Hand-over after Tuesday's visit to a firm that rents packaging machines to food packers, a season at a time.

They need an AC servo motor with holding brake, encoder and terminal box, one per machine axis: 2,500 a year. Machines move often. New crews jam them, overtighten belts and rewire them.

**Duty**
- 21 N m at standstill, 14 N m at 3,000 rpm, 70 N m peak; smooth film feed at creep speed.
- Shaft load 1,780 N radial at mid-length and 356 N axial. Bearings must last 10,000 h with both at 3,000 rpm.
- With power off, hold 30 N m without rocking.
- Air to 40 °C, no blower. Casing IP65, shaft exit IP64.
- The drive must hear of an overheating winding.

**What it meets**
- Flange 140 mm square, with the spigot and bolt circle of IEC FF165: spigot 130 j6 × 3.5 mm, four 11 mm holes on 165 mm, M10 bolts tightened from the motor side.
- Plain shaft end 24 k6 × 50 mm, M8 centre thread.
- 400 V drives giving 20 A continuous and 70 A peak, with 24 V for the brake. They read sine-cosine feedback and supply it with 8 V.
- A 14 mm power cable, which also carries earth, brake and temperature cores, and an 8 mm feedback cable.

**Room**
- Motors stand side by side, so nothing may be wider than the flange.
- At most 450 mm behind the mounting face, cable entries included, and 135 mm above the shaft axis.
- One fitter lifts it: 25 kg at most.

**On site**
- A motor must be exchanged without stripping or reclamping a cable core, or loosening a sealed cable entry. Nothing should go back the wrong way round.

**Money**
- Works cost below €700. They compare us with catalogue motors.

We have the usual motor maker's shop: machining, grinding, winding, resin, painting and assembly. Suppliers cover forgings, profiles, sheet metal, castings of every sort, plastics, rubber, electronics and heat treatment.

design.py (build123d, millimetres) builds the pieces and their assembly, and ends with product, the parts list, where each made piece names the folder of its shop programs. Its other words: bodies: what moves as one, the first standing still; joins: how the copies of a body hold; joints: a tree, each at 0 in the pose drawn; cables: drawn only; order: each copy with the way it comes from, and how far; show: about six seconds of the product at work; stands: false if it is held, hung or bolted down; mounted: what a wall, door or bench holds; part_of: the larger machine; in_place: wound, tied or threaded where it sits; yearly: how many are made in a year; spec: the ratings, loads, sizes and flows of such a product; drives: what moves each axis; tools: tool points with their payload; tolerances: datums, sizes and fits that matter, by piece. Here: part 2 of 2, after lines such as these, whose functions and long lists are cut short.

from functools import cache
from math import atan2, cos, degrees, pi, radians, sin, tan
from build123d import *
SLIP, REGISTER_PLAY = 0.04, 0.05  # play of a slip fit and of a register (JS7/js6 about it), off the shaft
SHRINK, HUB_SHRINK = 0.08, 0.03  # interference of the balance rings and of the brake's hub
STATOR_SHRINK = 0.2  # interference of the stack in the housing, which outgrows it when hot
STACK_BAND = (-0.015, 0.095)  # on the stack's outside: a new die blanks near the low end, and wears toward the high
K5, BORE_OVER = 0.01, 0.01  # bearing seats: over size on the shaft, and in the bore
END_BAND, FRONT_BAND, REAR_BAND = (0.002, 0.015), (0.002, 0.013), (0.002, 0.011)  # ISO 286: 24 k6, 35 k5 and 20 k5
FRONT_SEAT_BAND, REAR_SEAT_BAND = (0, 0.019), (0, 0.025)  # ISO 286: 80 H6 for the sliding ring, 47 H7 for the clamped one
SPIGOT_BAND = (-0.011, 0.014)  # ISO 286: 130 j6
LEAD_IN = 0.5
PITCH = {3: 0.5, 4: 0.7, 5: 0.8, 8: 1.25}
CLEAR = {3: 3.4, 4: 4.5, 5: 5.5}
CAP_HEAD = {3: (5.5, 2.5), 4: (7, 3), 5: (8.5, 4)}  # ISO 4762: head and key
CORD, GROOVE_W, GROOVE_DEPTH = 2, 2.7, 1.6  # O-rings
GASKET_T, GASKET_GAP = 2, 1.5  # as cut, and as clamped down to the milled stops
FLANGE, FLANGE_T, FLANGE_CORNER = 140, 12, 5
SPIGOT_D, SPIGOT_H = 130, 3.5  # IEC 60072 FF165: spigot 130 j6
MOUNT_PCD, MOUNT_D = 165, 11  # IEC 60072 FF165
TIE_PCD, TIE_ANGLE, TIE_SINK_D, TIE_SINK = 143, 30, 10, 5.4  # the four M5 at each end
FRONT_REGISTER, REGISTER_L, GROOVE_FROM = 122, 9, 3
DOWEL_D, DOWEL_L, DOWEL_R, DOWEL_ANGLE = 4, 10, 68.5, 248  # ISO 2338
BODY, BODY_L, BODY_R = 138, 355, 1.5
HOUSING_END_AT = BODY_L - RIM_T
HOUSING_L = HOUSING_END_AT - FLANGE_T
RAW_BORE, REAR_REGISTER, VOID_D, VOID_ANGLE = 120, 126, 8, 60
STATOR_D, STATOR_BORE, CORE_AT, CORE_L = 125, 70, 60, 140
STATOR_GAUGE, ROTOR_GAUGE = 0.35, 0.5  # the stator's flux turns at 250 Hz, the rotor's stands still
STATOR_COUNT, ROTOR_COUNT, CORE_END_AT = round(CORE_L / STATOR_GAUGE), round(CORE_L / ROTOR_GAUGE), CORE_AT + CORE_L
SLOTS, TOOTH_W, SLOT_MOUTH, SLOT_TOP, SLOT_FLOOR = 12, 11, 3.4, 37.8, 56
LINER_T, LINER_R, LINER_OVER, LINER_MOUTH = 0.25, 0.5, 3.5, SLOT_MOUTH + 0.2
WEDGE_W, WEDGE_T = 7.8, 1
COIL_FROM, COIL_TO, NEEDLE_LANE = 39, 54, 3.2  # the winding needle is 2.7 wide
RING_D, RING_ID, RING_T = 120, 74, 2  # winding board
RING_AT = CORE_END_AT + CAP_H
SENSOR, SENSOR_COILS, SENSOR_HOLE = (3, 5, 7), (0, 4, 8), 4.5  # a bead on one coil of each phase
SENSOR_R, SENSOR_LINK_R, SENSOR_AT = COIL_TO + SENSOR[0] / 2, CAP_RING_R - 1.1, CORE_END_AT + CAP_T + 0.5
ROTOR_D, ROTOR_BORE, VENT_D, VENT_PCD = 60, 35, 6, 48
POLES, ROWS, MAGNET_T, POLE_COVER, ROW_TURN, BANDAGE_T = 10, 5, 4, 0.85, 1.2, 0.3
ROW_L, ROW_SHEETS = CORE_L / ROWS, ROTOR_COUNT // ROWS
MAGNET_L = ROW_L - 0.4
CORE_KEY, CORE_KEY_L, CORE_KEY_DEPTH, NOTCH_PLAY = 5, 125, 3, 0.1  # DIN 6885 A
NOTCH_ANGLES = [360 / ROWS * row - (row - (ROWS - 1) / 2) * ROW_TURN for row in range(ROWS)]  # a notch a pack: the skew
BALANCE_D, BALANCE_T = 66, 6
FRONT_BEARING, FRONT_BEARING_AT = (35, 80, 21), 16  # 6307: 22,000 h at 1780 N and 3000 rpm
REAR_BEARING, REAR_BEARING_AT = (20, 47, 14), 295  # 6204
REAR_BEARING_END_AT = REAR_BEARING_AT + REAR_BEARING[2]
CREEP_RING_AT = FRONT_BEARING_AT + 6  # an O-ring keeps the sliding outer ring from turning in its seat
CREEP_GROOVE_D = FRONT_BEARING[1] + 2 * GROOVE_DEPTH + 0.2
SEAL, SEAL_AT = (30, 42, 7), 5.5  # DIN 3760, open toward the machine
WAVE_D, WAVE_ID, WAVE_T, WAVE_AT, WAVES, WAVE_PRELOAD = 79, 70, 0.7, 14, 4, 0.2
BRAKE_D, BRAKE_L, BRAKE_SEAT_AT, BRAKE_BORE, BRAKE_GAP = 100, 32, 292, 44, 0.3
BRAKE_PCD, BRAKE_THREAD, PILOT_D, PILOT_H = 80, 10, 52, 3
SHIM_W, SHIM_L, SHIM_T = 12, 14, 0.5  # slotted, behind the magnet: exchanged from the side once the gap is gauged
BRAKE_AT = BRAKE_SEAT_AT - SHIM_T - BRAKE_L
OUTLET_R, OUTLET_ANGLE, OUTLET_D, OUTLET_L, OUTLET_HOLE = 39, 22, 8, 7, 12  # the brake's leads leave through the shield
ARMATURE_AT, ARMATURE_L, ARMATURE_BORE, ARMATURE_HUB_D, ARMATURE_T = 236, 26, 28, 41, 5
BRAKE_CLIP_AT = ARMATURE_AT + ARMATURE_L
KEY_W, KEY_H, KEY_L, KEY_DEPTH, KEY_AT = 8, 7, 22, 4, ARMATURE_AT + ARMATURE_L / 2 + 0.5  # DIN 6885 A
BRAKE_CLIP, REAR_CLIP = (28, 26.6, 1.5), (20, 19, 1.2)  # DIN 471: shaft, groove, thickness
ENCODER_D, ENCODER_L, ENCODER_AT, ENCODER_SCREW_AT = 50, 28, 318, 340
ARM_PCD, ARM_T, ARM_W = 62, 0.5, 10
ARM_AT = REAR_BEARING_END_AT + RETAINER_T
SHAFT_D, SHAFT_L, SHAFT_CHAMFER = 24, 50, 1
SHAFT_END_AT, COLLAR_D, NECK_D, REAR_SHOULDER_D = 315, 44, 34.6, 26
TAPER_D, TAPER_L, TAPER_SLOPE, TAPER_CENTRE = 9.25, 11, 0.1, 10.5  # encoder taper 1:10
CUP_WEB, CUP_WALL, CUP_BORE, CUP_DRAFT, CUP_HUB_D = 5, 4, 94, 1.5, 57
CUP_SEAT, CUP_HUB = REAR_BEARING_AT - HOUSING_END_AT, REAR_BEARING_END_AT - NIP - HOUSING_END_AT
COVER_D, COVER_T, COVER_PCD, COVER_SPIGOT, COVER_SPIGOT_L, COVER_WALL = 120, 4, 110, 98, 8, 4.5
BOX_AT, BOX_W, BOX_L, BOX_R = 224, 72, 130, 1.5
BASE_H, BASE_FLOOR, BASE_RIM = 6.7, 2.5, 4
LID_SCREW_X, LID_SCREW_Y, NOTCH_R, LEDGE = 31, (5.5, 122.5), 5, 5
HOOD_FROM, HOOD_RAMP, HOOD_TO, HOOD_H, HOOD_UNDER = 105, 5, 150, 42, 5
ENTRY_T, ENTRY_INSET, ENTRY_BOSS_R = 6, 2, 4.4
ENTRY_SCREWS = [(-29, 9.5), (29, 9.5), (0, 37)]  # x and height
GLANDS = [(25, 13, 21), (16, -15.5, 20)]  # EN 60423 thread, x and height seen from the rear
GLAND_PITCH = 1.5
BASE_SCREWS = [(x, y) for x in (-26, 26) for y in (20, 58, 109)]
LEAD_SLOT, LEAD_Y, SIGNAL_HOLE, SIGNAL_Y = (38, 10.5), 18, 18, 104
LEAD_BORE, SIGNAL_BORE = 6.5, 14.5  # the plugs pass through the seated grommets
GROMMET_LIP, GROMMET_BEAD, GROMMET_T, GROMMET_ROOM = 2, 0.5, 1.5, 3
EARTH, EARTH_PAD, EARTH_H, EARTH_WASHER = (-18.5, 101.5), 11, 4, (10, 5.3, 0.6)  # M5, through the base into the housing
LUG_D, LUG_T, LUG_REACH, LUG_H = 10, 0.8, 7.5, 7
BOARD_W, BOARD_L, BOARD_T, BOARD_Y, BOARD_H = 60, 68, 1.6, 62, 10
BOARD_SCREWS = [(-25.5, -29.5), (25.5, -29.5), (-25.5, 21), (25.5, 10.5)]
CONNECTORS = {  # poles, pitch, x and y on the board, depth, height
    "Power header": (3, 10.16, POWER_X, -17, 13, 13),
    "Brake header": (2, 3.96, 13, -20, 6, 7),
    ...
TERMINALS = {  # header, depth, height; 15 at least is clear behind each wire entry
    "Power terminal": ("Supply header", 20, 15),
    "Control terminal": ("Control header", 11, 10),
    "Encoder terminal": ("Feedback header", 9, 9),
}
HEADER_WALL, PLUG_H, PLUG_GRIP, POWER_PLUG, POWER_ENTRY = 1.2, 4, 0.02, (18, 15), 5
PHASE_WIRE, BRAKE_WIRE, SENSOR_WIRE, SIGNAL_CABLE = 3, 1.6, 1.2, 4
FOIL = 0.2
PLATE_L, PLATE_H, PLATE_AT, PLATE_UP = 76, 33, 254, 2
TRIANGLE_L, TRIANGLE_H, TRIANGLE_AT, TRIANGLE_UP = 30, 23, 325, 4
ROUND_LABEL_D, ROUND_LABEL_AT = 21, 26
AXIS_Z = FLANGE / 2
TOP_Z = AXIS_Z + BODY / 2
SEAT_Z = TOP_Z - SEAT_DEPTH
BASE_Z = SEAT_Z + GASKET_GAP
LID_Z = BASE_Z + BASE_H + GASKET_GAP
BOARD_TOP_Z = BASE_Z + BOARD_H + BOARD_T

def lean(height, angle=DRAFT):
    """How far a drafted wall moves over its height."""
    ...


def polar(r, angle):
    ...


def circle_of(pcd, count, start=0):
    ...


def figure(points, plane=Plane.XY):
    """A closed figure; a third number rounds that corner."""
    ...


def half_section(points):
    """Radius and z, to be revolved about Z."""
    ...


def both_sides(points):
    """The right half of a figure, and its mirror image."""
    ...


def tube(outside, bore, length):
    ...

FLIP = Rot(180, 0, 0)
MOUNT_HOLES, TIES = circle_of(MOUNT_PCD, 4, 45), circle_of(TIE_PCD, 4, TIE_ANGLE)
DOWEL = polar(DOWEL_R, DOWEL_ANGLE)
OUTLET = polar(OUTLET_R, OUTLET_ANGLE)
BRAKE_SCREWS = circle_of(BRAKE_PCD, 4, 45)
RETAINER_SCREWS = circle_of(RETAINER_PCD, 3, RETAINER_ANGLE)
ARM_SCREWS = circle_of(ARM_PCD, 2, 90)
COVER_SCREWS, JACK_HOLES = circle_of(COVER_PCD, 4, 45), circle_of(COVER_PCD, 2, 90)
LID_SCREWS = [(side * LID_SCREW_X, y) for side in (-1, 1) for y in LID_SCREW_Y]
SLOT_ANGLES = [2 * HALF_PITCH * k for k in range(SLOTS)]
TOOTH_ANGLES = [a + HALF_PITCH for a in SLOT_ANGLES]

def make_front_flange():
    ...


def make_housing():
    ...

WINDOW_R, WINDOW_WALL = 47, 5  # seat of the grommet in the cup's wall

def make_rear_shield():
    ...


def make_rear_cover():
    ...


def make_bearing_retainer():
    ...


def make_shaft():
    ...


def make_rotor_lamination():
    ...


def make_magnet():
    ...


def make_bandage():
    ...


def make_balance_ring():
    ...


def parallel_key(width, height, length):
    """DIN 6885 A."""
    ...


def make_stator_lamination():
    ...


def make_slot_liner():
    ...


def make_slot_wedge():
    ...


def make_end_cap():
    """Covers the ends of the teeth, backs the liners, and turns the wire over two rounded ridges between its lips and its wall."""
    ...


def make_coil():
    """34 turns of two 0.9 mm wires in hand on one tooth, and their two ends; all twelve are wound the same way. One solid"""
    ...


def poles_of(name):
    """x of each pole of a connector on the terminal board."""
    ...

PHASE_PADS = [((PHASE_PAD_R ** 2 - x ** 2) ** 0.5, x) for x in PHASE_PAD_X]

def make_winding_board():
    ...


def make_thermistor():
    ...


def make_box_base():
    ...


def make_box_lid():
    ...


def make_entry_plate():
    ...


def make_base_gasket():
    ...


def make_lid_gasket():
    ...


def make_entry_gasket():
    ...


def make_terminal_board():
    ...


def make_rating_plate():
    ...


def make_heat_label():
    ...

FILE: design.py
def make_shaft_label():
    with BuildPart() as foil:
        with BuildSketch():
            Circle(ROUND_LABEL_D / 2)
        extrude(amount=FOIL)
    return foil.part


# ======== Bought parts

def cap_screw(d, length):
    """ISO 4762."""
    head, key = CAP_HEAD[d]
    with BuildPart() as screw:
        revolve(half_section([(0, -length), (0.38 * d, -length), (d / 2, 0.12 * d - length), (d / 2, 0), (head / 2, 0),
                              (head / 2, 0.9 * d), (head / 2 - 0.08 * d, d), (0, d)]), Axis.Z)
        with BuildSketch(Plane.XY.offset(d)):
            RegularPolygon(key / 2, 6, major_radius=False)
        extrude(amount=-0.55 * d, mode=Mode.SUBTRACT)
    return screw.part


def make_dowel():
    with BuildPart() as pin:
        Cylinder(DOWEL_D / 2, DOWEL_L, align=(Align.CENTER, Align.CENTER, Align.MIN))
        chamfer(pin.edges().filter_by(GeomType.CIRCLE), 0.4)
    return pin.part


def bearing_rings(bore, outside, width, balls):
    """The inner ring with the balls, and the outer ring with its groove and seals. No cage"""
    pitch, ball = (bore + outside) / 2, 0.3 * (outside - bore)
    with BuildPart() as inner:
        add(tube(pitch - 0.6 * ball, bore, width))
        chamfer(inner.edges().filter_by(GeomType.CIRCLE).sort_by(SortBy.RADIUS)[:2], LEAD_IN)
        with Locations(*[(*p, width / 2) for p in circle_of(pitch, balls)]):
            Sphere(ball / 2)
    with BuildPart() as outer:
        add(tube(outside, pitch + 0.6 * ball, width))
        chamfer(outer.edges().filter_by(GeomType.CIRCLE).sort_by(SortBy.RADIUS)[-2:], LEAD_IN)
        with Locations((0, 0, 0.4), (0, 0, width - 1.4)):
            add(tube(pitch + ball, pitch - 0.6 * ball + 0.1, 1))
        with Locations((0, 0, width / 2)):
            Torus(pitch / 2, ball / 2 + 0.02, mode=Mode.SUBTRACT)
    return inner.part, outer.part


def make_shaft_seal():
    r, outside, w = SEAL[0] / 2, SEAL[1] / 2, SEAL[2]
    with BuildPart() as seal:
        revolve(half_section([(r + 0.3, 0), (outside, 0), (outside, w), (outside - 1.5, w), (outside - 1.5, 1.5), (r + 2.2, 1.5),
                              (r + 2.2, w - 1), (r + 0.8, w - 1), (r - 0.2, w - 2.2), (r + 0.8, 2)]), Axis.Z)
    return seal.part


def make_wave_spring():
    rise = FRONT_BEARING_AT - WAVE_AT - WAVE_T + WAVE_PRELOAD
    edges = [Edge.make_spline([Vector(*polar(d / 2, a), rise * (1 - cos(radians(WAVES * a))) / 2) for a in range(0, 360, 10)], periodic=True)
             for d in (WAVE_ID, WAVE_D)]
    with BuildPart() as spring:
        add(Solid.extrude(Face.make_surface_from_curves(*edges), (0, 0, WAVE_T)))
    return spring.part


def o_ring(bore):
    """Stretched into its groove, and squeezed between its floor and the bore."""
    with BuildPart() as ring:
        Torus((bore - GROOVE_DEPTH) / 2, CORD / 2)
    return ring.part


def circlip(shaft, groove, thickness):
    """DIN 471."""
    with BuildPart() as clip:
        with BuildSketch():
            with Locations((0.5, 0)):
                Circle(groove / 2 + 0.1 * shaft)
            with Locations(*[polar(groove / 2 + 2.2, a) for a in (166, 194)]):
                Circle(2)
                Circle(1, mode=Mode.SUBTRACT)
            Circle(groove / 2, mode=Mode.SUBTRACT)
            Rectangle(shaft, 2, align=(Align.MAX, Align.CENTER), mode=Mode.SUBTRACT)
        extrude(amount=thickness)
    return clip.part


def make_brake_magnet():
    """Inner and outer pole, with the potted coil between them."""
    r, bore = BRAKE_D / 2, BRAKE_BORE / 2
    with BuildPart() as brake:
        revolve(half_section([(bore, 0), (bore + 10, 0), (bore + 10, 1.5), (r - 7, 1.5), (r - 7, 0), (r, 0), (r, BRAKE_L - 1), (r - 1, BRAKE_L),
                              (PILOT_D / 2 + LEAD_IN, BRAKE_L), (PILOT_D / 2, BRAKE_L - LEAD_IN), (PILOT_D / 2, BRAKE_L - PILOT_H - 0.5),
                              (bore, BRAKE_L - PILOT_H - 0.5)]), Axis.Z)
        with Locations(*[(*p, BRAKE_L) for p in BRAKE_SCREWS]):
            Hole(5 / 2, BRAKE_THREAD)
        with Locations((*OUTLET, BRAKE_L)):
            Cylinder(OUTLET_D / 2, OUTLET_L, align=(Align.CENTER, Align.CENTER, Align.MIN))  # rubber sleeve of the leads
    return brake.part


def make_brake_shim():
    with BuildPart() as shim:
        with BuildSketch():
            RectangleRounded(SHIM_L, SHIM_W, 1)
            with Locations((-SHIM_L / 2, 0)):
                SlotCenterToCenter(SHIM_L, CLEAR[5], mode=Mode.SUBTRACT)
        extrude(amount=SHIM_T)
    return shim.part


def make_brake_armature():
    """Hub, ring spring and armature plate, riveted into one; drawn released."""
    face, hub, bore = BRAKE_AT - BRAKE_GAP - ARMATURE_AT, ARMATURE_HUB_D / 2, ARMATURE_BORE / 2
    back, r = face - ARMATURE_T, BRAKE_D / 2
    with BuildPart() as armature:
        revolve(half_section([(bore + LEAD_IN, 0), (hub, 0), (hub, back - 4), (r - 8, back - 4), (r - 8, back - 0.6), (r - 12, back - 0.6),
                              (r - 12, back), (r, back), (r, face), (hub + 4, face), (hub + 4, back - 0.6), (hub, back - 0.6),
                              (hub, ARMATURE_L), (bore, ARMATURE_L), (bore, LEAD_IN)]), Axis.Z)
        Box(bore + KEY_H - KEY_DEPTH + 0.3, KEY_W + SLIP, ARMATURE_L, align=(Align.MIN, Align.CENTER, Align.MIN), mode=Mode.SUBTRACT)
    return armature.part


ENCODER_SOCKET = (7, 9, 5)  # deep, wide, long
ENCODER_SOCKET_Z = BOX_AT + SIGNAL_Y - ENCODER_AT


def make_encoder_body():
    """Case, sensor board and spring arm."""
    r, foot = ENCODER_D / 2, ARM_AT - ENCODER_AT
    with BuildPart() as body:
        revolve(half_section([(6.05, 0), (r, 0), (r, ENCODER_L - 1), (r - 1, ENCODER_L), (6.05, ENCODER_L), (6.05, ENCODER_L - 1.5),
                              (r - 1.5, ENCODER_L - 1.5), (r - 1.5, 19.6), (7, 19.6), (7, 18), (r - 1.5, 18), (r - 1.5, 14),
                              (6.05, 14)]), Axis.Z)
        arm = [(r - 3, 0), (r - 3, foot), (ARM_PCD / 2 + 4, foot), (ARM_PCD / 2 + 4, foot + ARM_T), (r - 3 + ARM_T, foot + ARM_T), (r - 3 + ARM_T, 0)]
        for side in (1, -1):
            extrude(figure([(side * y, z) for y, z in arm], Plane.YZ), ARM_W / 2, both=True)
        with Locations(*ARM_SCREWS):
            Hole(CLEAR[3] / 2)
        with Locations((r + 3, 0, ENCODER_SOCKET_Z)):
            Box(ENCODER_SOCKET[0] + 2, ENCODER_SOCKET[1] + 2, ENCODER_SOCKET[2] + 2, align=(Align.MAX, Align.CENTER, Align.CENTER))
            Box(*ENCODER_SOCKET, align=(Align.MAX, Align.CENTER, Align.CENTER), mode=Mode.SUBTRACT)
    return body.part


def make_encoder_shaft():
    """Hollow taper shaft with the code disc."""
    mouth, seat, r = SHAFT_END_AT - ENCODER_AT, TAPER_L - 2, ENCODER_D / 2 - 5
    with BuildPart() as shaft:
        revolve(half_section([(CLEAR[5] / 2, mouth - seat), ((TAPER_D - seat * TAPER_SLOPE) / 2, mouth - seat), (TAPER_D / 2, mouth),
                              (TAPER_D / 2, -0.5), (6, -0.5), (6, 15), (r, 15), (r, 16), (6, 16), (6, ENCODER_SCREW_AT - ENCODER_AT),
                              (CLEAR[5] / 2, ENCODER_SCREW_AT - ENCODER_AT)]), Axis.Z)
    return shaft.part


def make_sensor_plug():
    with BuildPart() as plug:
        Box(ENCODER_SOCKET[0], *(v + 2 * PLUG_GRIP for v in ENCODER_SOCKET[1:]), align=(Align.MAX, Align.CENTER, Align.CENTER))
        Box(PLUG_H, ENCODER_SOCKET[1] + 2, ENCODER_SOCKET[2] + 2, align=(Align.MIN, Align.CENTER, Align.CENTER))
    return plug.part


def connector_size(name):
    poles, pitch, _, _, depth, height = CONNECTORS[name]
    return poles * pitch + 1, depth, height


def plug_nose(name, grip=0):
    """The keyed section that a plug and its header share."""
    w, depth, _ = (v / 2 - HEADER_WALL + grip for v in connector_size(name))
    return both_sides([(w, -depth), (w, depth - 1), (w - 1, depth)])


def header(name):
    w, depth, h = connector_size(name)
    with BuildPart() as part:
        Box(w, depth, h, align=(Align.CENTER, Align.CENTER, Align.MIN))
        extrude(figure(plug_nose(name), Plane.XY.offset(2)), h, dir=(0, 0, 1), mode=Mode.SUBTRACT)
    return part.part


def plug(name, depth=None, high=PLUG_H):
    w, header_depth, h = connector_size(name)
    with BuildPart() as part:
        extrude(figure(plug_nose(name, PLUG_GRIP), Plane.XY.offset(2)), h - 2, dir=(0, 0, 1))
        with Locations((0, 0, h)):
            Box(w, depth or header_depth, high, align=(Align.CENTER, Align.CENTER, Align.MIN))
    return part.part


def screw_plug(name, depth, high):
    """A plug with a screw clamp in each pole."""
    poles, pitch, *_, h = CONNECTORS[name]
    with BuildPart() as part:
        add(plug(name, depth, high))
        with Locations((0, 0, h + high)):
            with GridLocations(pitch, 0, poles, 1):
                Hole(0.3 * pitch, high / 5)
    return part.part


def terminal(name):
    """Plug-in screw terminals for the machine's cable; the wires come in from the rear."""
    seat, depth, high = TERMINALS[name]
    poles, pitch, *_, h = CONNECTORS[seat]
    with BuildPart() as part:
        add(screw_plug(seat, depth, high))
        with BuildSketch(Plane.XZ.offset(-depth / 2)):
            with Locations((0, h + 0.4 * high)):
                with GridLocations(pitch, 0, poles, 1):
                    Rectangle(0.6 * pitch, 0.7 * pitch)
        extrude(amount=0.6 * depth, mode=Mode.SUBTRACT)
    return part.part


def grommet(length, width, opening, wall=BASE_FLOOR + GASKET_GAP):
    """Pushed in from above, until its bead springs out under the wall."""
    with BuildPart() as part:
        for z, height, grow in ((-GROMMET_T, GROMMET_T, GROMMET_BEAD), (0, wall, 0), (wall, GROMMET_T, GROMMET_LIP)):
            with BuildSketch(Plane.XY.offset(z)):
                for w, mode in ((width + 2 * grow, Mode.ADD), (opening, Mode.SUBTRACT)):
                    SlotCenterToCenter(length - width, w, mode=mode) if length > width else Circle(w / 2, mode=mode)
            extrude(amount=height)
    return part.part


def gland(d, flats, height, bore):
    """EN 62444, with its thread down from z = 0 and its sealing plug in."""
    r = flats / 2
    with BuildPart() as part:
        revolve(half_section([(bore / 2, -8), (d / 2, -8), (d / 2, 0), (0.8 * r, 0), (0.8 * r, 7), (r - 0.1, 7), (r - 0.1, height - 6),
                              (0.8 * r, height), (bore / 2, height)]), Axis.Z)
        for z, h in ((0, 3.5), (7, height - 14)):
            with BuildSketch(Plane.XY.offset(z)):
                RegularPolygon(r, 6, major_radius=False, rotation=30)
                Circle(bore / 2, mode=Mode.SUBTRACT)
            extrude(amount=h)
        with Locations((0, 0, height / 2)):
            Cylinder(bore / 2, height / 2 + 1, align=(Align.CENTER, Align.CENTER, Align.MIN))
    return part.part


def make_earth_lug():
    with BuildPart() as lug:
        with BuildSketch():
            Circle(LUG_D / 2)
            Rectangle(4, LUG_REACH, align=(Align.CENTER, Align.MIN))
            Circle(EARTH_WASHER[1] / 2, mode=Mode.SUBTRACT)
        extrude(amount=LUG_T)
        with Locations((0, LUG_REACH, 0)):
            Cylinder(1.9, LUG_H, align=(Align.CENTER, Align.CENTER, Align.MIN))
    return lug.part


# ======== Places

def at(y, spot=(0, 0), turn=0):
    """On the motor's axis, y behind the flange face."""
    return Plane((0, y, AXIS_Z), x_dir=(0, 0, 1), z_dir=(0, 1, 0)).location * Pos(*spot) * Rot(0, 0, turn)


def in_box(z, spot=(0, 0)):
    return Pos(spot[0], BOX_AT + spot[1], z)


def on_board(name):
    x, y = CONNECTORS[name][2:4]
    return in_box(BOARD_TOP_Z, (x, BOARD_Y + y))


def on_hood(y, spot=(0, 0)):
    """Behind the lid, looking to the rear; X points to the left."""
    return Plane((spot[0], BOX_AT + HOOD_TO + y, LID_Z + spot[1]), x_dir=(-1, 0, 0), z_dir=(0, 1, 0)).location


def on_side(y, up):
    return Plane((BODY / 2, y, AXIS_Z + up), x_dir=(0, 1, 0), z_dir=(1, 0, 0)).location


SQUEEZE = (GASKET_T - GASKET_GAP) / 2
RING_SEAT = GROOVE_FROM + GROOVE_W / 2
ENTRY_FACE = GASKET_GAP + ENTRY_T
MAGNET_PLACES = [at(CORE_AT + (row + 0.5) * ROW_L - MAGNET_L / 2, turn=(k + 0.5) * 360 / POLES - notch)
                 for row, notch in enumerate(NOTCH_ANGLES) for k in range(POLES)]
SHIM_PLACES = [at(BRAKE_SEAT_AT - SHIM_T, p, 45 + 90 * k) for k, p in enumerate(BRAKE_SCREWS)]

if __name__ == "__main__":
    stator_sheet, rotor_sheet, magnet, coil = make_stator_lamination(), make_rotor_lamination(), make_magnet(), make_coil()
    liner, wedge, cap, balance_ring, dowel = make_slot_liner(), make_slot_wedge(), make_end_cap(), make_balance_ring(), make_dowel()
    front_inner, front_outer = bearing_rings(*FRONT_BEARING, 8)
    rear_inner, rear_outer = bearing_rings(*REAR_BEARING, 8)
    m5x16, m5x12, m4x10, m4x12 = cap_screw(5, 16), cap_screw(5, 12), cap_screw(4, 10), cap_screw(4, 12)
    m3x5, m3x8, m3x12 = cap_screw(3, 5), cap_screw(3, 8), cap_screw(3, 12)
    shim, bead = make_brake_shim(), make_thermistor()
    assembly = Compound(children=[
        at(FLANGE_T) * make_housing(),  # Housing-1
        at(0) * make_front_flange(),  # Front flange-1
        at(HOUSING_END_AT) * make_rear_shield(),  # Rear shield-1
        at(BODY_L) * make_rear_cover(),  # Rear cover-1
        *[at(TIE_SINK, p) * FLIP * m5x16 for p in TIES],  # Flange screw
        *[at(BODY_L, p) * m5x16 for p in TIES],  # Shield screw
        *[at(BODY_L + COVER_T, p) * m4x10 for p in COVER_SCREWS],  # Cover screw
        *[at(y - DOWEL_L / 2, DOWEL) * dowel for y in (FLANGE_T, HOUSING_END_AT)],  # Dowel
        at(FLANGE_T + RING_SEAT) * o_ring(FRONT_REGISTER),  # Flange O-ring-1
        at(HOUSING_END_AT - RING_SEAT) * o_ring(REAR_REGISTER),  # Shield O-ring-1
        at(BODY_L - RING_SEAT) * o_ring(COVER_SPIGOT),  # Cover O-ring-1
        at(CREEP_RING_AT) * o_ring(CREEP_GROOVE_D),  # Bearing O-ring-1
        at(SEAL_AT + SEAL[2]) * FLIP * make_shaft_seal(),  # Shaft seal-1
        at(WAVE_AT - WAVE_PRELOAD / 2) * make_wave_spring(),  # Wave spring-1
        *[at(CORE_AT + k * STATOR_GAUGE) * stator_sheet for k in range(STATOR_COUNT)],  # Stator lamination
        *[place * cap for place in (at(CORE_AT) * FLIP, at(CORE_END_AT))],  # End cap
        *[at(CORE_AT - LINER_OVER, turn=a) * liner for a in SLOT_ANGLES],  # Slot liner
        *[at(CORE_AT - LINER_OVER, turn=a) * Pos(SLOT_TOP + LINER_T + WEDGE_T, 0) * Rot(0, -90, 0) * wedge for a in SLOT_ANGLES],  # Slot wedge
        *[at(CORE_AT, turn=a) * coil for a in TOOTH_ANGLES],  # Coil
        *[at(SENSOR_AT, turn=TOOTH_ANGLES[k]) * Pos(COIL_TO, 0) * bead for k in SENSOR_COILS],  # Thermistor
        at(RING_AT) * make_winding_board(),  # Winding board-1
        at(0) * make_shaft(),  # Shaft-1
        at(CORE_AT + CORE_L / 2, (ROTOR_BORE / 2 - CORE_KEY_DEPTH, 0)) * parallel_key(CORE_KEY, CORE_KEY, CORE_KEY_L),  # Core key-1
        *[at(CORE_AT + k * ROTOR_GAUGE, turn=-NOTCH_ANGLES[k // ROW_SHEETS]) * rotor_sheet for k in range(ROTOR_COUNT)],  # Rotor lamination
        *[at(y) * balance_ring for y in (CORE_AT - BALANCE_T, CORE_END_AT)],  # Balance ring
        *[place * magnet for place in MAGNET_PLACES],  # Magnet
        at(CORE_AT) * make_bandage(),  # Bandage-1
        at(FRONT_BEARING_AT) * front_inner,  # Front bearing inner ring-1
        at(FRONT_BEARING_AT) * front_outer,  # Front bearing outer ring-1
        at(REAR_BEARING_AT) * rear_inner,  # Rear bearing inner ring-1
        at(REAR_BEARING_AT) * rear_outer,  # Rear bearing outer ring-1
        at(REAR_BEARING_END_AT) * circlip(*REAR_CLIP),  # Bearing circlip-1
        at(REAR_BEARING_END_AT) * make_bearing_retainer(),  # Bearing retainer-1
        *[at(ARM_AT, p) * m4x12 for p in RETAINER_SCREWS],  # Retainer screw
        at(KEY_AT, (ARMATURE_BORE / 2 - KEY_DEPTH, 0)) * parallel_key(KEY_W, KEY_H, KEY_L),  # Brake key-1
        at(ARMATURE_AT) * make_brake_armature(),  # Brake armature-1
        *[place * shim for place in SHIM_PLACES],  # Brake shim
        at(BRAKE_CLIP_AT) * circlip(*BRAKE_CLIP),  # Brake circlip-1
        at(BRAKE_AT) * make_brake_magnet(),  # Brake magnet-1
        *[at(BRAKE_SEAT_AT + CUP_WEB, p) * m5x12 for p in BRAKE_SCREWS],  # Brake screw
        at(ENCODER_AT) * make_encoder_body(),  # Encoder body-1
        at(ENCODER_AT) * make_encoder_shaft(),  # Encoder shaft-1
        at(ENCODER_SCREW_AT) * cap_screw(5, 45),  # Encoder screw-1
        *[at(ARM_AT + ARM_T, p) * m3x5 for p in ARM_SCREWS],  # Arm screw
        in_box(AXIS_Z + WINDOW_R, (0, SIGNAL_Y)) * grommet(SIGNAL_HOLE, SIGNAL_HOLE, SIGNAL_BORE, WINDOW_WALL),  # Window grommet-1
        at(BOX_AT + SIGNAL_Y, (ENCODER_D / 2 + 3, 0)) * make_sensor_plug(),  # Sensor plug-1
        in_box(SEAT_Z - SQUEEZE) * make_base_gasket(),  # Base gasket-1
        in_box(BASE_Z) * make_box_base(),  # Box base-1
        *[in_box(BASE_Z + BASE_FLOOR, p) * m4x10 for p in BASE_SCREWS],  # Base screw
        in_box(SEAT_Z, (0, LEAD_Y)) * grommet(*LEAD_SLOT, LEAD_BORE),  # Lead grommet-1
        in_box(SEAT_Z, (0, SIGNAL_Y)) * grommet(SIGNAL_HOLE, SIGNAL_HOLE, SIGNAL_BORE),  # Signal grommet-1
        in_box(BASE_Z + EARTH_H, EARTH) * make_earth_lug(),  # Earth lug-1
        in_box(BASE_Z + EARTH_H + LUG_T, EARTH) * tube(*EARTH_WASHER),  # Earth washer-1
        in_box(BASE_Z + EARTH_H + LUG_T + EARTH_WASHER[2], EARTH) * m5x16,  # Earth screw-1
        in_box(BASE_Z + BOARD_H, (0, BOARD_Y)) * make_terminal_board(),  # Terminal board-1
        *[in_box(BOARD_TOP_Z, (x, BOARD_Y + y)) * m3x8 for x, y in BOARD_SCREWS],  # Board screw
        on_board("Power header") * header("Power header"),  # Power header-1
        on_board("Brake header") * header("Brake header"),  # Brake header-1
        on_board("Thermistor header") * header("Thermistor header"),  # Thermistor header-1
        on_board("Encoder header") * header("Encoder header"),  # Encoder header-1
        on_board("Supply header") * header("Supply header"),  # Supply header-1
        on_board("Control header") * header("Control header"),  # Control header-1
        on_board("Feedback header") * header("Feedback header"),  # Feedback header-1
        on_board("Power header") * screw_plug("Power header", *POWER_PLUG),  # Power plug-1
        on_board("Brake header") * plug("Brake header"),  # Brake plug-1
        on_board("Thermistor header") * plug("Thermistor header"),  # Thermistor plug-1
        on_board("Encoder header") * plug("Encoder header"),  # Encoder plug-1
        on_board("Supply header") * terminal("Power terminal"),  # Power terminal-1
        on_board("Control header") * terminal("Control terminal"),  # Control terminal-1
        on_board("Feedback header") * terminal("Encoder terminal"),  # Encoder terminal-1
        in_box(BASE_Z + BASE_H - SQUEEZE) * make_lid_gasket(),  # Lid gasket-1
        in_box(LID_Z) * make_box_lid(),  # Box lid-1
        *[in_box(LID_Z + LEDGE, p) * m4x12 for p in LID_SCREWS],  # Lid screw
        on_hood(-SQUEEZE) * make_entry_gasket(),  # Entry gasket-1
        on_hood(GASKET_GAP) * make_entry_plate(),  # Entry plate-1
        *[on_hood(ENTRY_FACE, p) * m3x12 for p in ENTRY_SCREWS],  # Entry screw
        on_hood(ENTRY_FACE) * Pos(*GLANDS[0][1:]) * gland(GLANDS[0][0], 27, 26, 16),  # Power gland-1
        on_hood(ENTRY_FACE) * Pos(*GLANDS[1][1:]) * gland(GLANDS[1][0], 19, 22, 9),  # Feedback gland-1
        on_side(PLATE_AT, PLATE_UP) * make_rating_plate(),  # Rating plate-1
        on_side(TRIANGLE_AT, TRIANGLE_UP) * make_heat_label(),  # Heat label-1
        Pos(0, ROUND_LABEL_AT, TOP_Z) * make_shaft_label(),  # Shaft label-1
    ])

# ======== Wiring

UP, DOWN, REAR, FRONT = (0, 0, 1), (0, 0, -1), (0, 1, 0), (0, -1, 0)
RISER = BOX_AT + LEAD_Y


def run(start, heading, *turns):
    """A cable's way: from start along heading, then for each turn a straight length, a radius and the new heading."""
    here, way = Vector(start), Vector(heading).normalized()
    points = [(here, way)]
    for straight, r, new in turns:
        here += way * straight
        points += [(here, way)] if straight > 0.1 else []
        if r:
            new = Vector(new).normalized()
            half, inward = radians(way.get_angle(new)) / 2, (new - way * way.dot(new)).normalized()
            points += [(here + way * r * sin(half) + inward * r * (1 - cos(half)), (way + new).normalized())]
            here, way = here + (way + new) * r * tan(half), new
            points += [(here, way)]
    return [["frame", list(p), list(w)] for p, w in points]


def plug_top(name, x):
    return Vector(x, BOX_AT + BOARD_Y + CONNECTORS[name][3], BOARD_TOP_Z + CONNECTORS[name][5] + PLUG_H)


def over_to(foot, top):
    """From a riser at foot: up, over and down into a plug."""
    across = Vector(top.X - foot.X, top.Y - foot.Y, 0)
    return [(top.Z - foot.Z, across.length / 2, across), (0, across.length / 2, DOWN)]


POWER_FACE = BOX_AT + BOARD_Y + CONNECTORS["Power header"][3] - POWER_PLUG[0] / 2
POWER_Z = BOARD_TOP_Z + CONNECTORS["Power header"][5] + POWER_ENTRY


def phase_lead(pad, pole, r=11):
    """Back to the slot, up, and slantwise over to its pole of the power plug."""
    start = (pad[1], RING_AT + RING_T, AXIS_Z + pad[0])
    slant = atan2(pole - pad[1], POWER_FACE - RISER - 4)
    way, tangent = (sin(slant), cos(slant), 0), r * tan(abs(slant) / 2)
    return run(start, REAR, (RISER - start[1] - r, r, UP), (POWER_Z - start[2] - 2 * r, r, way),
               ((POWER_FACE - RISER - 4) / cos(slant) - r - tangent, r, REAR), (4 - tangent, 0, REAR))


def sensor_link(start, end, rise=0):
    """From the bead at one angle toward the bead at a smaller one, between the coil ends and the cap's wall."""
    side = degrees(SENSOR[1] / 2 / SENSOR_LINK_R)
    angles = [start - side - (start - end - 2 * side) * k / 6 for k in range(7)]
    return [["frame", list(at(SENSOR_AT + SENSOR[2] / 2 + rise * k / 6, polar(SENSOR_LINK_R, a)).position), [-cos(radians(a)), 0, sin(radians(a))]]
            for k, a in enumerate(angles)]


def sensor_leads(r=4.5):
    """The three beads in series. Both ends pass the hole in the winding board, and rise beside the phase leads."""
    u, w, v = (TOOTH_ANGLES[k] for k in SENSOR_COILS)
    over, ends = SENSOR[2] + 1, []
    for pole, off in zip(poles_of("Thermistor header"), (-0.8, 0.8)):
        hole = (at(SENSOR_AT + over + r, turn=u) * Pos(SENSOR_R, off)).position
        foot = Vector(hole.X, RISER, hole.Z + r)
        ends.append((hole, [(RISER - hole.Y - r, r, UP), *over_to(foot, plug_top("Thermistor header", pole))]))
    (first, first_way), (last, last_way) = ends
    along = Vector(-cos(radians(u)), 0, sin(radians(u)))
    return [run(first - Vector(0, r + 1), REAR, (r + 1, 0, REAR), *first_way), sensor_link(u + 360, v), sensor_link(v, w),
            sensor_link(w, u, over - SENSOR[2] / 2)[:-1] + run(last - Vector(0, r) - along * r, along, (0, r, REAR), *last_way)]


def brake_lead(k, r=6):
    """Through the shield's floor, up beside the encoder cable, and forward under the terminal board to its plug."""
    top = plug_top("Brake header", poles_of("Brake header")[k])
    start = at(BRAKE_SEAT_AT - SHIM_T + OUTLET_L, OUTLET).position + Vector(2 * k - 1, 0)
    riser = Vector(3 + 2 * k, BOX_AT + SIGNAL_Y - 3.5 + 1.5 * k, AXIS_Z + WINDOW_R - 1)
    foot = Vector(top.X, BOX_AT + BOARD_Y - BOARD_L / 2 - 4, BASE_Z + BOARD_H - 4 + r)
    ahead, inward, tangent = Vector(foot.X - riser.X, foot.Y - riser.Y), start.X - riser.X, lean(r, 22.5)
    return [["frame", list(start), REAR],
            *run((start.X, riser.Y - inward - tangent, riser.Z - r), REAR, (0, r, (-1, 1, 0)), (inward / cos(pi / 4) - tangent - r, r, UP),
                 (foot.Z - 2 * r - riser.Z, r, ahead), (ahead.length - 2 * r, r, UP), *over_to(foot, top))]


SIGNAL_FOOT = Vector(0, BOX_AT + SIGNAL_Y, AXIS_Z + ENCODER_D / 2 + 3 + PLUG_H)

# Supply, all from the drive in its cabinet, which also holds the fuses, the current limit and the stop circuit
# (it slows the shaft, drops the brake, removes torque). The motor is never wired to the mains.
#   motor   3 x 400 V, 16 A at standstill, 58 A peak: power gland, power terminal, board, power plug (all 60 A), three 2.5 mm2 leads,
#           winding board, twelve coils, star plane
#   earth   power gland, earth lug, lock washer and M5 screw in the housing itself; it passes no board and no plug. Base, lid and
#           entry plate are bonded through their milled, unpainted stops
#   brake   24 V, 1.1 A: power gland, control terminal 1 and 2, varistor, brake plug, red and blue leads
#   PTC     2.5 V, 2 mA: power gland, control terminal 3 and 4, thermistor plug, white leads, three beads in series
#   encoder 8 V, 80 mA, with sine, cosine and data pairs: feedback gland, encoder terminal, encoder plug, shielded cable, sensor plug
CABLES = [
    *[{"d": PHASE_WIRE, "finish": f"{colour} plastic", "through": phase_lead(pad, pole)}
      for colour, pad, pole in zip(("brown", "black", "grey"), PHASE_PADS, poles_of("Power header"))],
    *[{"d": BRAKE_WIRE, "finish": f"{colour} plastic", "through": brake_lead(k)} for k, colour in enumerate(("red", "blue"))],
    *[{"d": SENSOR_WIRE, "finish": "white plastic", "through": way} for way in sensor_leads()],
    {"d": SIGNAL_CABLE, "finish": "green plastic",
     "through": run(SIGNAL_FOOT, UP, *over_to(SIGNAL_FOOT, plug_top("Encoder header", CONNECTORS["Encoder header"][2])))},
]


# ======== Product

def copies(name, count):
    return [f"{name}-{k + 1}" for k in range(count)]


def made(folder, material, finish, **more):
    return {"folder": folder, "material": material, "finish": finish, **more}


def bought(name, material, finish, grams, **more):
    return {"bought": name, "material": material, "finish": finish, "grams": grams, **more}


def screw(size):
    return {"bought": f"ISO4762 {size}", "finish": "zinc steel"}


def put(names, way, travel):
    return {"put": [names] if isinstance(names, str) else names, "from": list(way), "travel": travel}


def gland_thread(d):
    return [{"male": True, "d": d, "pitch": GLAND_PITCH, "from": [0, 0, 0], "to": [0, 0, -8]}]


def round_fit(d, z, size):
    """The band of a round face about the piece's Z, named by a point on its underside."""
    return {"at": [-d / 2, 0, z], "size": size}


def ground_seat(d, z, band):
    """A band on the nominal size, for a seat that is drawn K5 over it."""
    return round_fit(d + K5, z, [round(v - K5, 3) for v in band])


def bored_seat(d, z, band):
    """A band on the nominal size, for a bore that is drawn BORE_OVER above it."""
    return round_fit(d + BORE_OVER, z, [round(v - BORE_OVER, 3) for v in band])


BLACK = "#1b181c paint"
ENCODER = "optical sine-cosine encoder 50 mm, single-turn, 1024 periods, 8 V 80 mA, 115 C, taper shaft and spring arm"
FRONT_BEARING_NAME = "deep-groove ball bearing 6307-2RS C3 35x80x21, FKM lips, polyurea grease for 150 C"
REAR_BEARING_NAME = "deep-groove ball bearing 6204-2RS C3 20x47x14, FKM lips, polyurea grease for 150 C"
STATOR_SHEETS, ROTOR_SHEETS = copies("Stator lamination", STATOR_COUNT), copies("Rotor lamination", ROTOR_COUNT)
MAGNETS, COILS = copies("Magnet", POLES * ROWS), copies("Coil", SLOTS)
LINERS, WEDGES = copies("Slot liner", SLOTS), copies("Slot wedge", SLOTS)
PACKS = [ROTOR_SHEETS[row * ROW_SHEETS:(row + 1) * ROW_SHEETS] for row in range(ROWS)]
BEADS, SHIMS = copies("Thermistor", len(SENSOR_COILS)), copies("Brake shim", len(SHIM_PLACES))
PLUGGED = ("Power", "Brake", "Thermistor", "Encoder")
HOT_PLASTIC = "PA6-GF30 V0"
REGISTER_LANDS = (GROOVE_FROM - 1, GROOVE_FROM + GROOVE_W + 1)  # on each side of the O-ring's groove

product = {
    "name": "AC servo motor, 140 mm flange, 21 N m",
    "yearly": 2500,
    "pieces": {
        "Housing": made("housing", "aluminium 6063-T6", BLACK),
        "Front flange": made("front_flange", "aluminium A356", "aluminium"),  # bright face, edges painted black; one finish
        "Rear shield": made("rear_shield", "aluminium A380", BLACK),
        "Rear cover": made("rear_cover", "aluminium A380", BLACK),
        "Shaft": made("shaft", "steel C45", "ground steel"),
        "Stator lamination": made("stator_lamination", "electrical steel M270-35A", "steel"),
        "Rotor lamination": made("rotor_lamination", "electrical steel M400-50A", "steel"),
        "End cap": made("end_cap", "PPS-GF40", "#e6dfc8 plastic"),
        "Slot liner": made("slot_liner", "PET", "#efe9d6 plastic", flexible=True),  # class F: faced with aramid paper
        "Slot wedge": made("slot_wedge", "PET", "#efe9d6 plastic"),  # class F: faced with aramid paper
        "Winding board": made("winding_board", "FR4", "green"),
        "Balance ring": made("balance_ring", "aluminium 6061-T6", "aluminium"),
        "Bearing retainer": made("bearing_retainer", "mild steel S235", "zinc steel"),
        "Box base": made("box_base", "aluminium A380", BLACK),
        "Box lid": made("box_lid", "aluminium A380", BLACK),
        "Entry plate": made("entry_plate", "aluminium A380", BLACK),
        "Base gasket": made("base_gasket", "rubber NBR", "black rubber"),
        "Lid gasket": made("lid_gasket", "rubber NBR", "black rubber"),
        "Entry gasket": made("entry_gasket", "rubber NBR", "black rubber"),
        "Terminal board": made("terminal_board", "FR4", "green"),
        "Rating plate": made("rating_plate", "PET", "#c4c6d0 plastic"),
        "Heat label": made("heat_label", "PET", "#d8c418 plastic"),
        "Shaft label": made("shaft_label", "PET", "#e0694a plastic"),
        "Coil": bought("enamelled copper wire 2 x 0.9, class 200, 34 turns", "copper", "copper", 134),
        "Magnet": bought("magnet segment NdFeB N42SH, R30 x R34 x 27.6, coated", "neodymium", "nickel", 14),  # magnetised on the finished rotor
        "Bandage": bought("glass banding tape, epoxy impregnated, 0.3 thick", "glass fibre", "#cfc08a plastic", 16),
        "Thermistor": bought("bead of a triple PTC thermistor 150 C, DIN 44082", "ceramic", "blue plastic", 1),
        "Front bearing inner ring": bought(FRONT_BEARING_NAME, "bearing steel 100Cr6", "steel", 245),
        "Front bearing outer ring": bought(FRONT_BEARING_NAME, "bearing steel 100Cr6", "steel", 215),
        "Rear bearing inner ring": bought(REAR_BEARING_NAME, "bearing steel 100Cr6", "steel", 54),
        "Rear bearing outer ring": bought(REAR_BEARING_NAME, "bearing steel 100Cr6", "steel", 52),
        "Wave spring": bought("wave spring washer 79 x 70 x 0.7 for an 80 bore, 4 free", "spring steel", "blackened steel", 6, flexible=True),
        "Shaft seal": bought("radial shaft seal DIN 3760 A 30x42x7 FKM", "rubber FKM", "black rubber", 9),
        "Flange O-ring": {"bought": f"ORING {FRONT_REGISTER - 2 * CORD}x{CORD}", "material": "rubber FKM"},
        "Shield O-ring": {"bought": f"ORING {REAR_REGISTER - 2 * CORD}x{CORD}", "material": "rubber FKM"},
        "Cover O-ring": {"bought": f"ORING {COVER_SPIGOT - 2 * CORD}x{CORD}", "material": "rubber FKM"},
        "Bearing O-ring": {"bought": f"ORING {FRONT_BEARING[1]}x{CORD}", "material": "rubber FKM"},
        "Bearing circlip": bought("circlip DIN 471 20x1.2", "spring steel", "blackened steel", 1.3, flexible=True),
        "Brake circlip": bought("circlip DIN 471 28x1.5", "spring steel", "blackened steel", 3, flexible=True),
        "Brake shim": bought("slotted shim for M5, 14 x 12 x 0.5", "stainless steel 304", "steel", 0.4),
        "Core key": bought("parallel key DIN 6885 A 5x5x125", "steel C45", "steel", 24),
        "Brake key": bought("parallel key DIN 6885 A 8x7x22", "steel C45", "steel", 9),
        "Brake magnet": bought("permanent-magnet holding brake 36 N m, 24 V 26 W: magnet body", "steel", "zinc steel", 1050, threads=[
            {"male": False, "d": 5, "pitch": PITCH[5], "from": [*p, BRAKE_L], "to": [*p, BRAKE_L - BRAKE_THREAD]} for p in BRAKE_SCREWS]),
        "Brake armature": bought("armature with ring spring and keyed hub, bore 28, for 36 N m", "steel", "blackened steel", 440),
        "Encoder body": bought(ENCODER, "aluminium", "aluminium", 110),
        "Encoder shaft": bought(ENCODER, "stainless steel", "steel", 25),
        "Sensor plug": bought("keyed crimp plug, 2 x 4 poles, 2 pitch, 125 C", HOT_PLASTIC, "white plastic", 1),
        "Power header": bought("keyed board header, 3 poles, 10.16 pitch, 630 V 60 A, 125 C", HOT_PLASTIC, "green plastic", 12),
        "Supply header": bought("keyed board header, 3 poles, 10.16 pitch, 630 V 60 A, 125 C", HOT_PLASTIC, "green plastic", 12),
        "Power plug": bought("keyed screw plug, 3 poles, 10.16 pitch, 630 V 60 A, 125 C", HOT_PLASTIC, "green plastic", 26),
        "Power terminal": bought("keyed plug-in terminal block, 3 poles, 10.16 pitch, 630 V 60 A, 125 C", HOT_PLASTIC, "green plastic", 28),
        "Brake header": bought("keyed board header, 2 poles, 3.96 pitch, 7 A", "PA6", "white plastic", 1),
        "Brake plug": bought("keyed crimp plug, 2 poles, 3.96 pitch, 7 A", "PA6", "white plastic", 1),
        "Thermistor header": bought("keyed board header, 2 poles, 2.54 pitch", "PA6", "white plastic", 0.5),
        "Thermistor plug": bought("keyed crimp plug, 2 poles, 2.54 pitch", "PA6", "white plastic", 0.5),
        "Encoder header": bought("keyed board header, 8 poles, 2.54 pitch", "PA6", "white plastic", 1.5),
        "Encoder plug": bought("keyed crimp plug, 8 poles, 2.54 pitch", "PA6", "white plastic", 1.5),
        "Control header": bought("keyed board header, 4 poles, 3.81 pitch, 8 A", "PA6", "green plastic", 1.5),
        "Control terminal": bought("keyed plug-in terminal block, 4 poles, 3.81 pitch, 8 A", "PA6", "green plastic", 3.5),
        "Feedback header": bought("keyed board header for a terminal block, 8 poles, 2.54 pitch", "PA6", "green plastic", 1.5),
        "Encoder terminal": bought("keyed plug-in terminal block, 8 poles, 2.54 pitch", "PA6", "green plastic", 3),
        "Lead grommet": bought("oval push-in grommet for a 38 x 10.5 slot in 4 mm", "rubber NBR", "black rubber", 2),
        "Signal grommet": bought("open push-in grommet for an 18 hole in 4 mm, bore 14.5", "rubber NBR", "black rubber", 1),
        "Window grommet": bought("open push-in grommet for an 18 hole in 5 mm, bore 14.5", "rubber FKM", "black rubber", 1),
        "Earth lug": bought("ring cable lug M5 for 2.5 mm2, angled", "copper", "tin", 1.1),  # for the earth core of the machine's cable
        "Earth washer": bought("serrated lock washer DIN 6798 A 5.3", "spring steel", "zinc steel", 0.3),
        "Power gland": bought("EMC cable gland M25x1.5 IP68, with sealing plug", "brass", "nickel", 52, threads=gland_thread(GLANDS[0][0])),
        "Feedback gland": bought("EMC cable gland M16x1.5 IP68, with sealing plug", "brass", "nickel", 22, threads=gland_thread(GLANDS[1][0])),
        "Dowel": {"bought": f"ISO2338 {DOWEL_D}x{DOWEL_L}"},
        # The earth screw has its lock washer; all others but the lid's go in with thread locker; it is no piece
        "Flange screw": screw("M5x16"), "Shield screw": screw("M5x16"), "Brake screw": screw("M5x12"), "Encoder screw": screw("M5x45"),
        "Cover screw": screw("M4x10"), "Retainer screw": screw("M4x12"), "Base screw": screw("M4x10"), "Earth screw": screw("M5x16"),
        "Arm screw": screw("M3x5"), "Board screw": screw("M3x8"), "Entry screw": screw("M3x12"),
        "Lid screw": {**screw("M4x12"), "finish": "blackened steel"},
    },
    "tolerances": {
        "Housing": {"features": [
            round_fit(STATOR_D, CORE_AT - FLANGE_T + CORE_L / 2, "JS6"),
            round_fit(FRONT_REGISTER, REGISTER_L / 2, "JS7"), round_fit(REAR_REGISTER, HOUSING_L - REGISTER_L / 2, "JS7")]},
        "Stator lamination": {"features": [round_fit(STATOR_D + STATOR_SHRINK, STATOR_GAUGE / 2, list(STACK_BAND))]},
        "Balance ring": {"features": [round_fit(ROTOR_BORE - SHRINK, BALANCE_T / 2, "JS7")]},
        "Front flange": {"features": [
            round_fit(SPIGOT_D, -SPIGOT_H / 2, list(SPIGOT_BAND)),
            *[bored_seat(FRONT_BEARING[1], CREEP_RING_AT + side * GROOVE_W, FRONT_SEAT_BAND) for side in (-1, 1)],
            *[round_fit(FRONT_REGISTER - REGISTER_PLAY, FLANGE_T + z, "js6") for z in REGISTER_LANDS]]},
        "Rear shield": {"features": [
            bored_seat(REAR_BEARING[1], CUP_SEAT + REAR_BEARING[2] / 2, REAR_SEAT_BAND),
            *[round_fit(REAR_REGISTER - REGISTER_PLAY, -z, "js6") for z in REGISTER_LANDS]]},
        "Shaft": {"features": [
            ground_seat(SHAFT_D, -SHAFT_L / 2, END_BAND),
            ground_seat(FRONT_BEARING[0], FRONT_BEARING_AT + FRONT_BEARING[2] / 2, FRONT_BAND),
            round_fit(ROTOR_BORE, CORE_AT + CORE_L / 2, "js6"), round_fit(ARMATURE_BORE + HUB_SHRINK, KEY_AT, "js6"),
            ground_seat(REAR_BEARING[0], REAR_BEARING_AT + REAR_BEARING[2] / 2, REAR_BAND)]},
    },
    "bodies": {
        "frame": ["Housing-1"],
        "rotor": ["Shaft-1", *ROTOR_SHEETS, *MAGNETS, "Bandage-1", *copies("Balance ring", 2), "Front bearing inner ring-1",
                  "Rear bearing inner ring-1", "Bearing circlip-1", "Brake key-1", "Brake armature-1", "Brake circlip-1",
                  "Core key-1", "Encoder shaft-1", "Encoder screw-1"],
    },
    "joins": [
        *[[a, b, "glue"] for stack in (STATOR_SHEETS, *PACKS) for a, b in zip(stack, stack[1:])],  # bonding varnish, baked
        *[[sheet, "Housing-1", "press"] for sheet in STATOR_SHEETS],  # the housing is warmed to 170 C and shrunk on
        # Resin and adhesive bond liners, coils, magnets and bandage to all that they touch; one neighbour each is listed
        ["End cap-1", STATOR_SHEETS[0], "glue"], ["End cap-2", STATOR_SHEETS[-1], "glue"], ["Winding board-1", "End cap-2", "glue"],
        *[[name, STATOR_SHEETS[STATOR_COUNT // 2], "glue"] for name in LINERS],
        *[[a, b, "glue"] for a, b in zip(COILS + WEDGES, 2 * LINERS)],
        *[[coil_name, "Winding board-1", "solder"] for coil_name in COILS],
        *[[name, COILS[k], "glue"] for name, k in zip(BEADS, SENSOR_COILS)],
        *[[sheet, "Shaft-1", "glue"] for sheet in ROTOR_SHEETS],  # retaining compound; the key carries the torque
        *[[name, PACKS[k // POLES][ROW_SHEETS // 2], "glue"] for k, name in enumerate(MAGNETS)],
        ["Bandage-1", MAGNETS[0], "glue"],
        # Balance rings, brake hub and inner rings are warmed and shrunk on; the seal's rubber jacket is over size, and drawn size on size
        *[[name, "Shaft-1", "press"] for name in (*copies("Balance ring", 2), "Brake armature-1", "Front bearing inner ring-1",
                                                   "Rear bearing inner ring-1")],
        ["Shaft seal-1", "Front flange-1", "press"], *[[name, "Housing-1", "press"] for name in copies("Dowel", 2)],
        *[[f"{name}-1", "Terminal board-1", "solder"] for name in CONNECTORS],
        *[[f"{name} plug-1", f"{name} header-1", "press"] for name in PLUGGED], ["Sensor plug-1", "Encoder body-1", "press"],
        *[[f"{name}-1", f"{seat}-1", "press"] for name, (seat, _, _) in TERMINALS.items()],
        *[[name, "Housing-1", "glue"] for name in ("Rating plate-1", "Heat label-1", "Shaft label-1")],
    ],
    "joints": [{"name": "shaft", "type": "hinge", "on": "frame", "moves": "rotor", "at": [0, 0, AXIS_Z], "axis": [0, 1, 0]}],
    # 21 N m holds at standstill and falls to 14 at 3000 rpm; one rating
    "drives": [{"joint": "shaft", "by": [COILS[0], MAGNETS[0]], "rated": 21, "peak": 70, "speed": 3000 * 6, "brake": True}],
    "tools": [{"on": "Shaft-1", "at": [0, -SHAFT_L / 2, AXIS_Z], "payload_kg": 180}],  # the rated radial load of 1780 N, as a mass
    "cables": CABLES,
    "order": [
        {"group": "stator", "steps": [
            {"put": STATOR_SHEETS[:1]}, *[put(sheet, REAR, 5) for sheet in STATOR_SHEETS[1:]],
            put(LINERS, REAR, CORE_L + 10), put("End cap-1", FRONT, 15), put("End cap-2", REAR, 15),
            {"put": COILS, "in_place": "wound"}, put(WEDGES, FRONT, CORE_L + 25),
            put(BEADS, REAR, 20), put("Winding board-1", REAR, 10)]},
        {"group": "shield", "steps": [
            {"put": ["Rear shield-1"]}, {"put": ["Shield O-ring-1"], "in_place": "opened"}, put("Window grommet-1", UP, 25),
            put("Brake magnet-1", FRONT, 15), *[put(name, place.x_axis.direction, 40) for name, place in zip(SHIMS, SHIM_PLACES)],
            put(copies("Brake screw", 4), REAR, 70)]},
        *[{"group": f"pack {row + 1}", "steps": [{"put": pack[:1]}, *[put(sheet, REAR, 5) for sheet in pack[1:]]]} for row, pack in enumerate(PACKS)],
        {"group": "housing", "steps": [
            {"put": ["Housing-1"]}, put("@stator", REAR, HOUSING_L), put("Dowel-1", FRONT, 10), put("Dowel-2", REAR, 10)]},
        {"group": "flange", "steps": [
            {"put": ["Front flange-1"]}, put("Shaft seal-1", REAR, 40), put("Wave spring-1", REAR, 30),
            {"put": ["Flange O-ring-1", "Bearing O-ring-1"], "in_place": "opened"}]},
        {"group": "cover", "steps": [{"put": ["Rear cover-1"]}, {"put": ["Cover O-ring-1"], "in_place": "opened"}]},
        {"group": "base", "steps": [{"put": ["Box base-1"]}, put(["Lead grommet-1", "Signal grommet-1"], UP, 15)]},
        {"group": "board", "steps": [{"put": ["Terminal board-1"]}, put([f"{name}-1" for name in CONNECTORS], UP, 10)]},
        {"group": "lid", "steps": [
            {"put": ["Box lid-1"]}, put("Entry gasket-1", REAR, 10), put("Entry plate-1", REAR, 10),
            put(["Power gland-1", "Feedback gland-1"], REAR, 15), put(copies("Entry screw", 3), REAR, 45)]},
        # The motor is built up on its shaft, which the nest holds: hub and inner rings are pushed home against the shaft alone
        {"put": ["Shaft-1"]}, put("Balance ring-1", REAR, SHAFT_END_AT - CORE_AT + 10),
        put("Core key-1", UP, 20), *[put(f"@pack {row + 1}", REAR, SHAFT_END_AT - CORE_AT - row * ROW_L + 2) for row in range(ROWS)],
        put("Balance ring-2", REAR, SHAFT_END_AT - CORE_END_AT + 5),
        *[put(name, place.x_axis.direction, 10) for name, place in zip(MAGNETS, MAGNET_PLACES)],
        {"put": ["Bandage-1"], "in_place": "wound"},
        put("Brake key-1", UP, 15), put("Brake armature-1", REAR, 90), put("Brake circlip-1", REAR, 60),
        put("@shield", REAR, 70), put(["Rear bearing inner ring-1", "Rear bearing outer ring-1"], REAR, 70),
        put("Bearing circlip-1", REAR, 55), put("Bearing retainer-1", REAR, 55), put(copies("Retainer screw", 3), REAR, 60),
        # From here to the front bearing, the shaft stands with its rear end face on a post that reaches into the shield's cup
        put("@housing", FRONT, HOUSING_END_AT + SHAFT_L + 10), put(copies("Shield screw", 4), REAR, 25),
        put(["Front bearing inner ring-1", "Front bearing outer ring-1"], FRONT, 95),  # too large to pass the stator
        put("@flange", FRONT, 95), put(copies("Flange screw", 4), FRONT, 30),
        put("Base gasket-1", UP, 10), put("@base", UP, 10), put(copies("Base screw", len(BASE_SCREWS)), UP, 20),
        put(["Encoder body-1", "Encoder shaft-1"], REAR, 60), put("Encoder screw-1", REAR, 70), put(copies("Arm screw", 2), REAR, 55),
        put("Sensor plug-1", UP, 65),  # straight down through both grommets, after the brake's plug has come up
        put("@cover", REAR, 20), put(copies("Cover screw", 4), REAR, 20),
        put("@board", UP, 15), put(copies("Board screw", 4), UP, 30),
        put("Earth lug-1", UP, 30), put("Earth washer-1", UP, 30), put("Earth screw-1", UP, 40),
        put([f"{name} plug-1" for name in PLUGGED], UP, 30), put([f"{name}-1" for name in TERMINALS], UP, 30),
        put("Lid gasket-1", UP, 35), put("@lid", UP, 40), put(copies("Lid screw", 4), UP, 55),
        put(["Rating plate-1", "Heat label-1"], (1, 0, 0), 10), put("Shaft label-1", UP, 10),
    ],
    "show": [
        {"move": {"shaft": 90}, "seconds": 0.8}, {"move": {"shaft": 180}, "seconds": 0.8},
        {"move": {"shaft": 1260}, "seconds": 2.6, "steady": True}, {"move": {"shaft": 0}, "seconds": 1.8},
    ],
    "stands": False, "mounted": ["Front flange-1"], "part_of": "packaging machine",
    "spec": {
        "grams": 19400, "size": [FLANGE, None, LID_Z + HOOD_H], "volts": 400, "watts": 4400, "ip": 65,  # IP64 at the shaft; one number
        "mates": [["Front flange-1", f"PCD {MOUNT_PCD}"], ["Shaft-1", "M8"]],
        "loads": [{"on": "Shaft-1", "newtons": 1780, "way": DOWN, "at": [0, -SHAFT_L / 2, AXIS_Z]},
                  {"on": "Shaft-1", "newtons": 356, "way": REAR, "at": [0, -SHAFT_L, AXIS_Z]},
                  {"joint": "shaft", "newton_metres": 70}],
    },
}
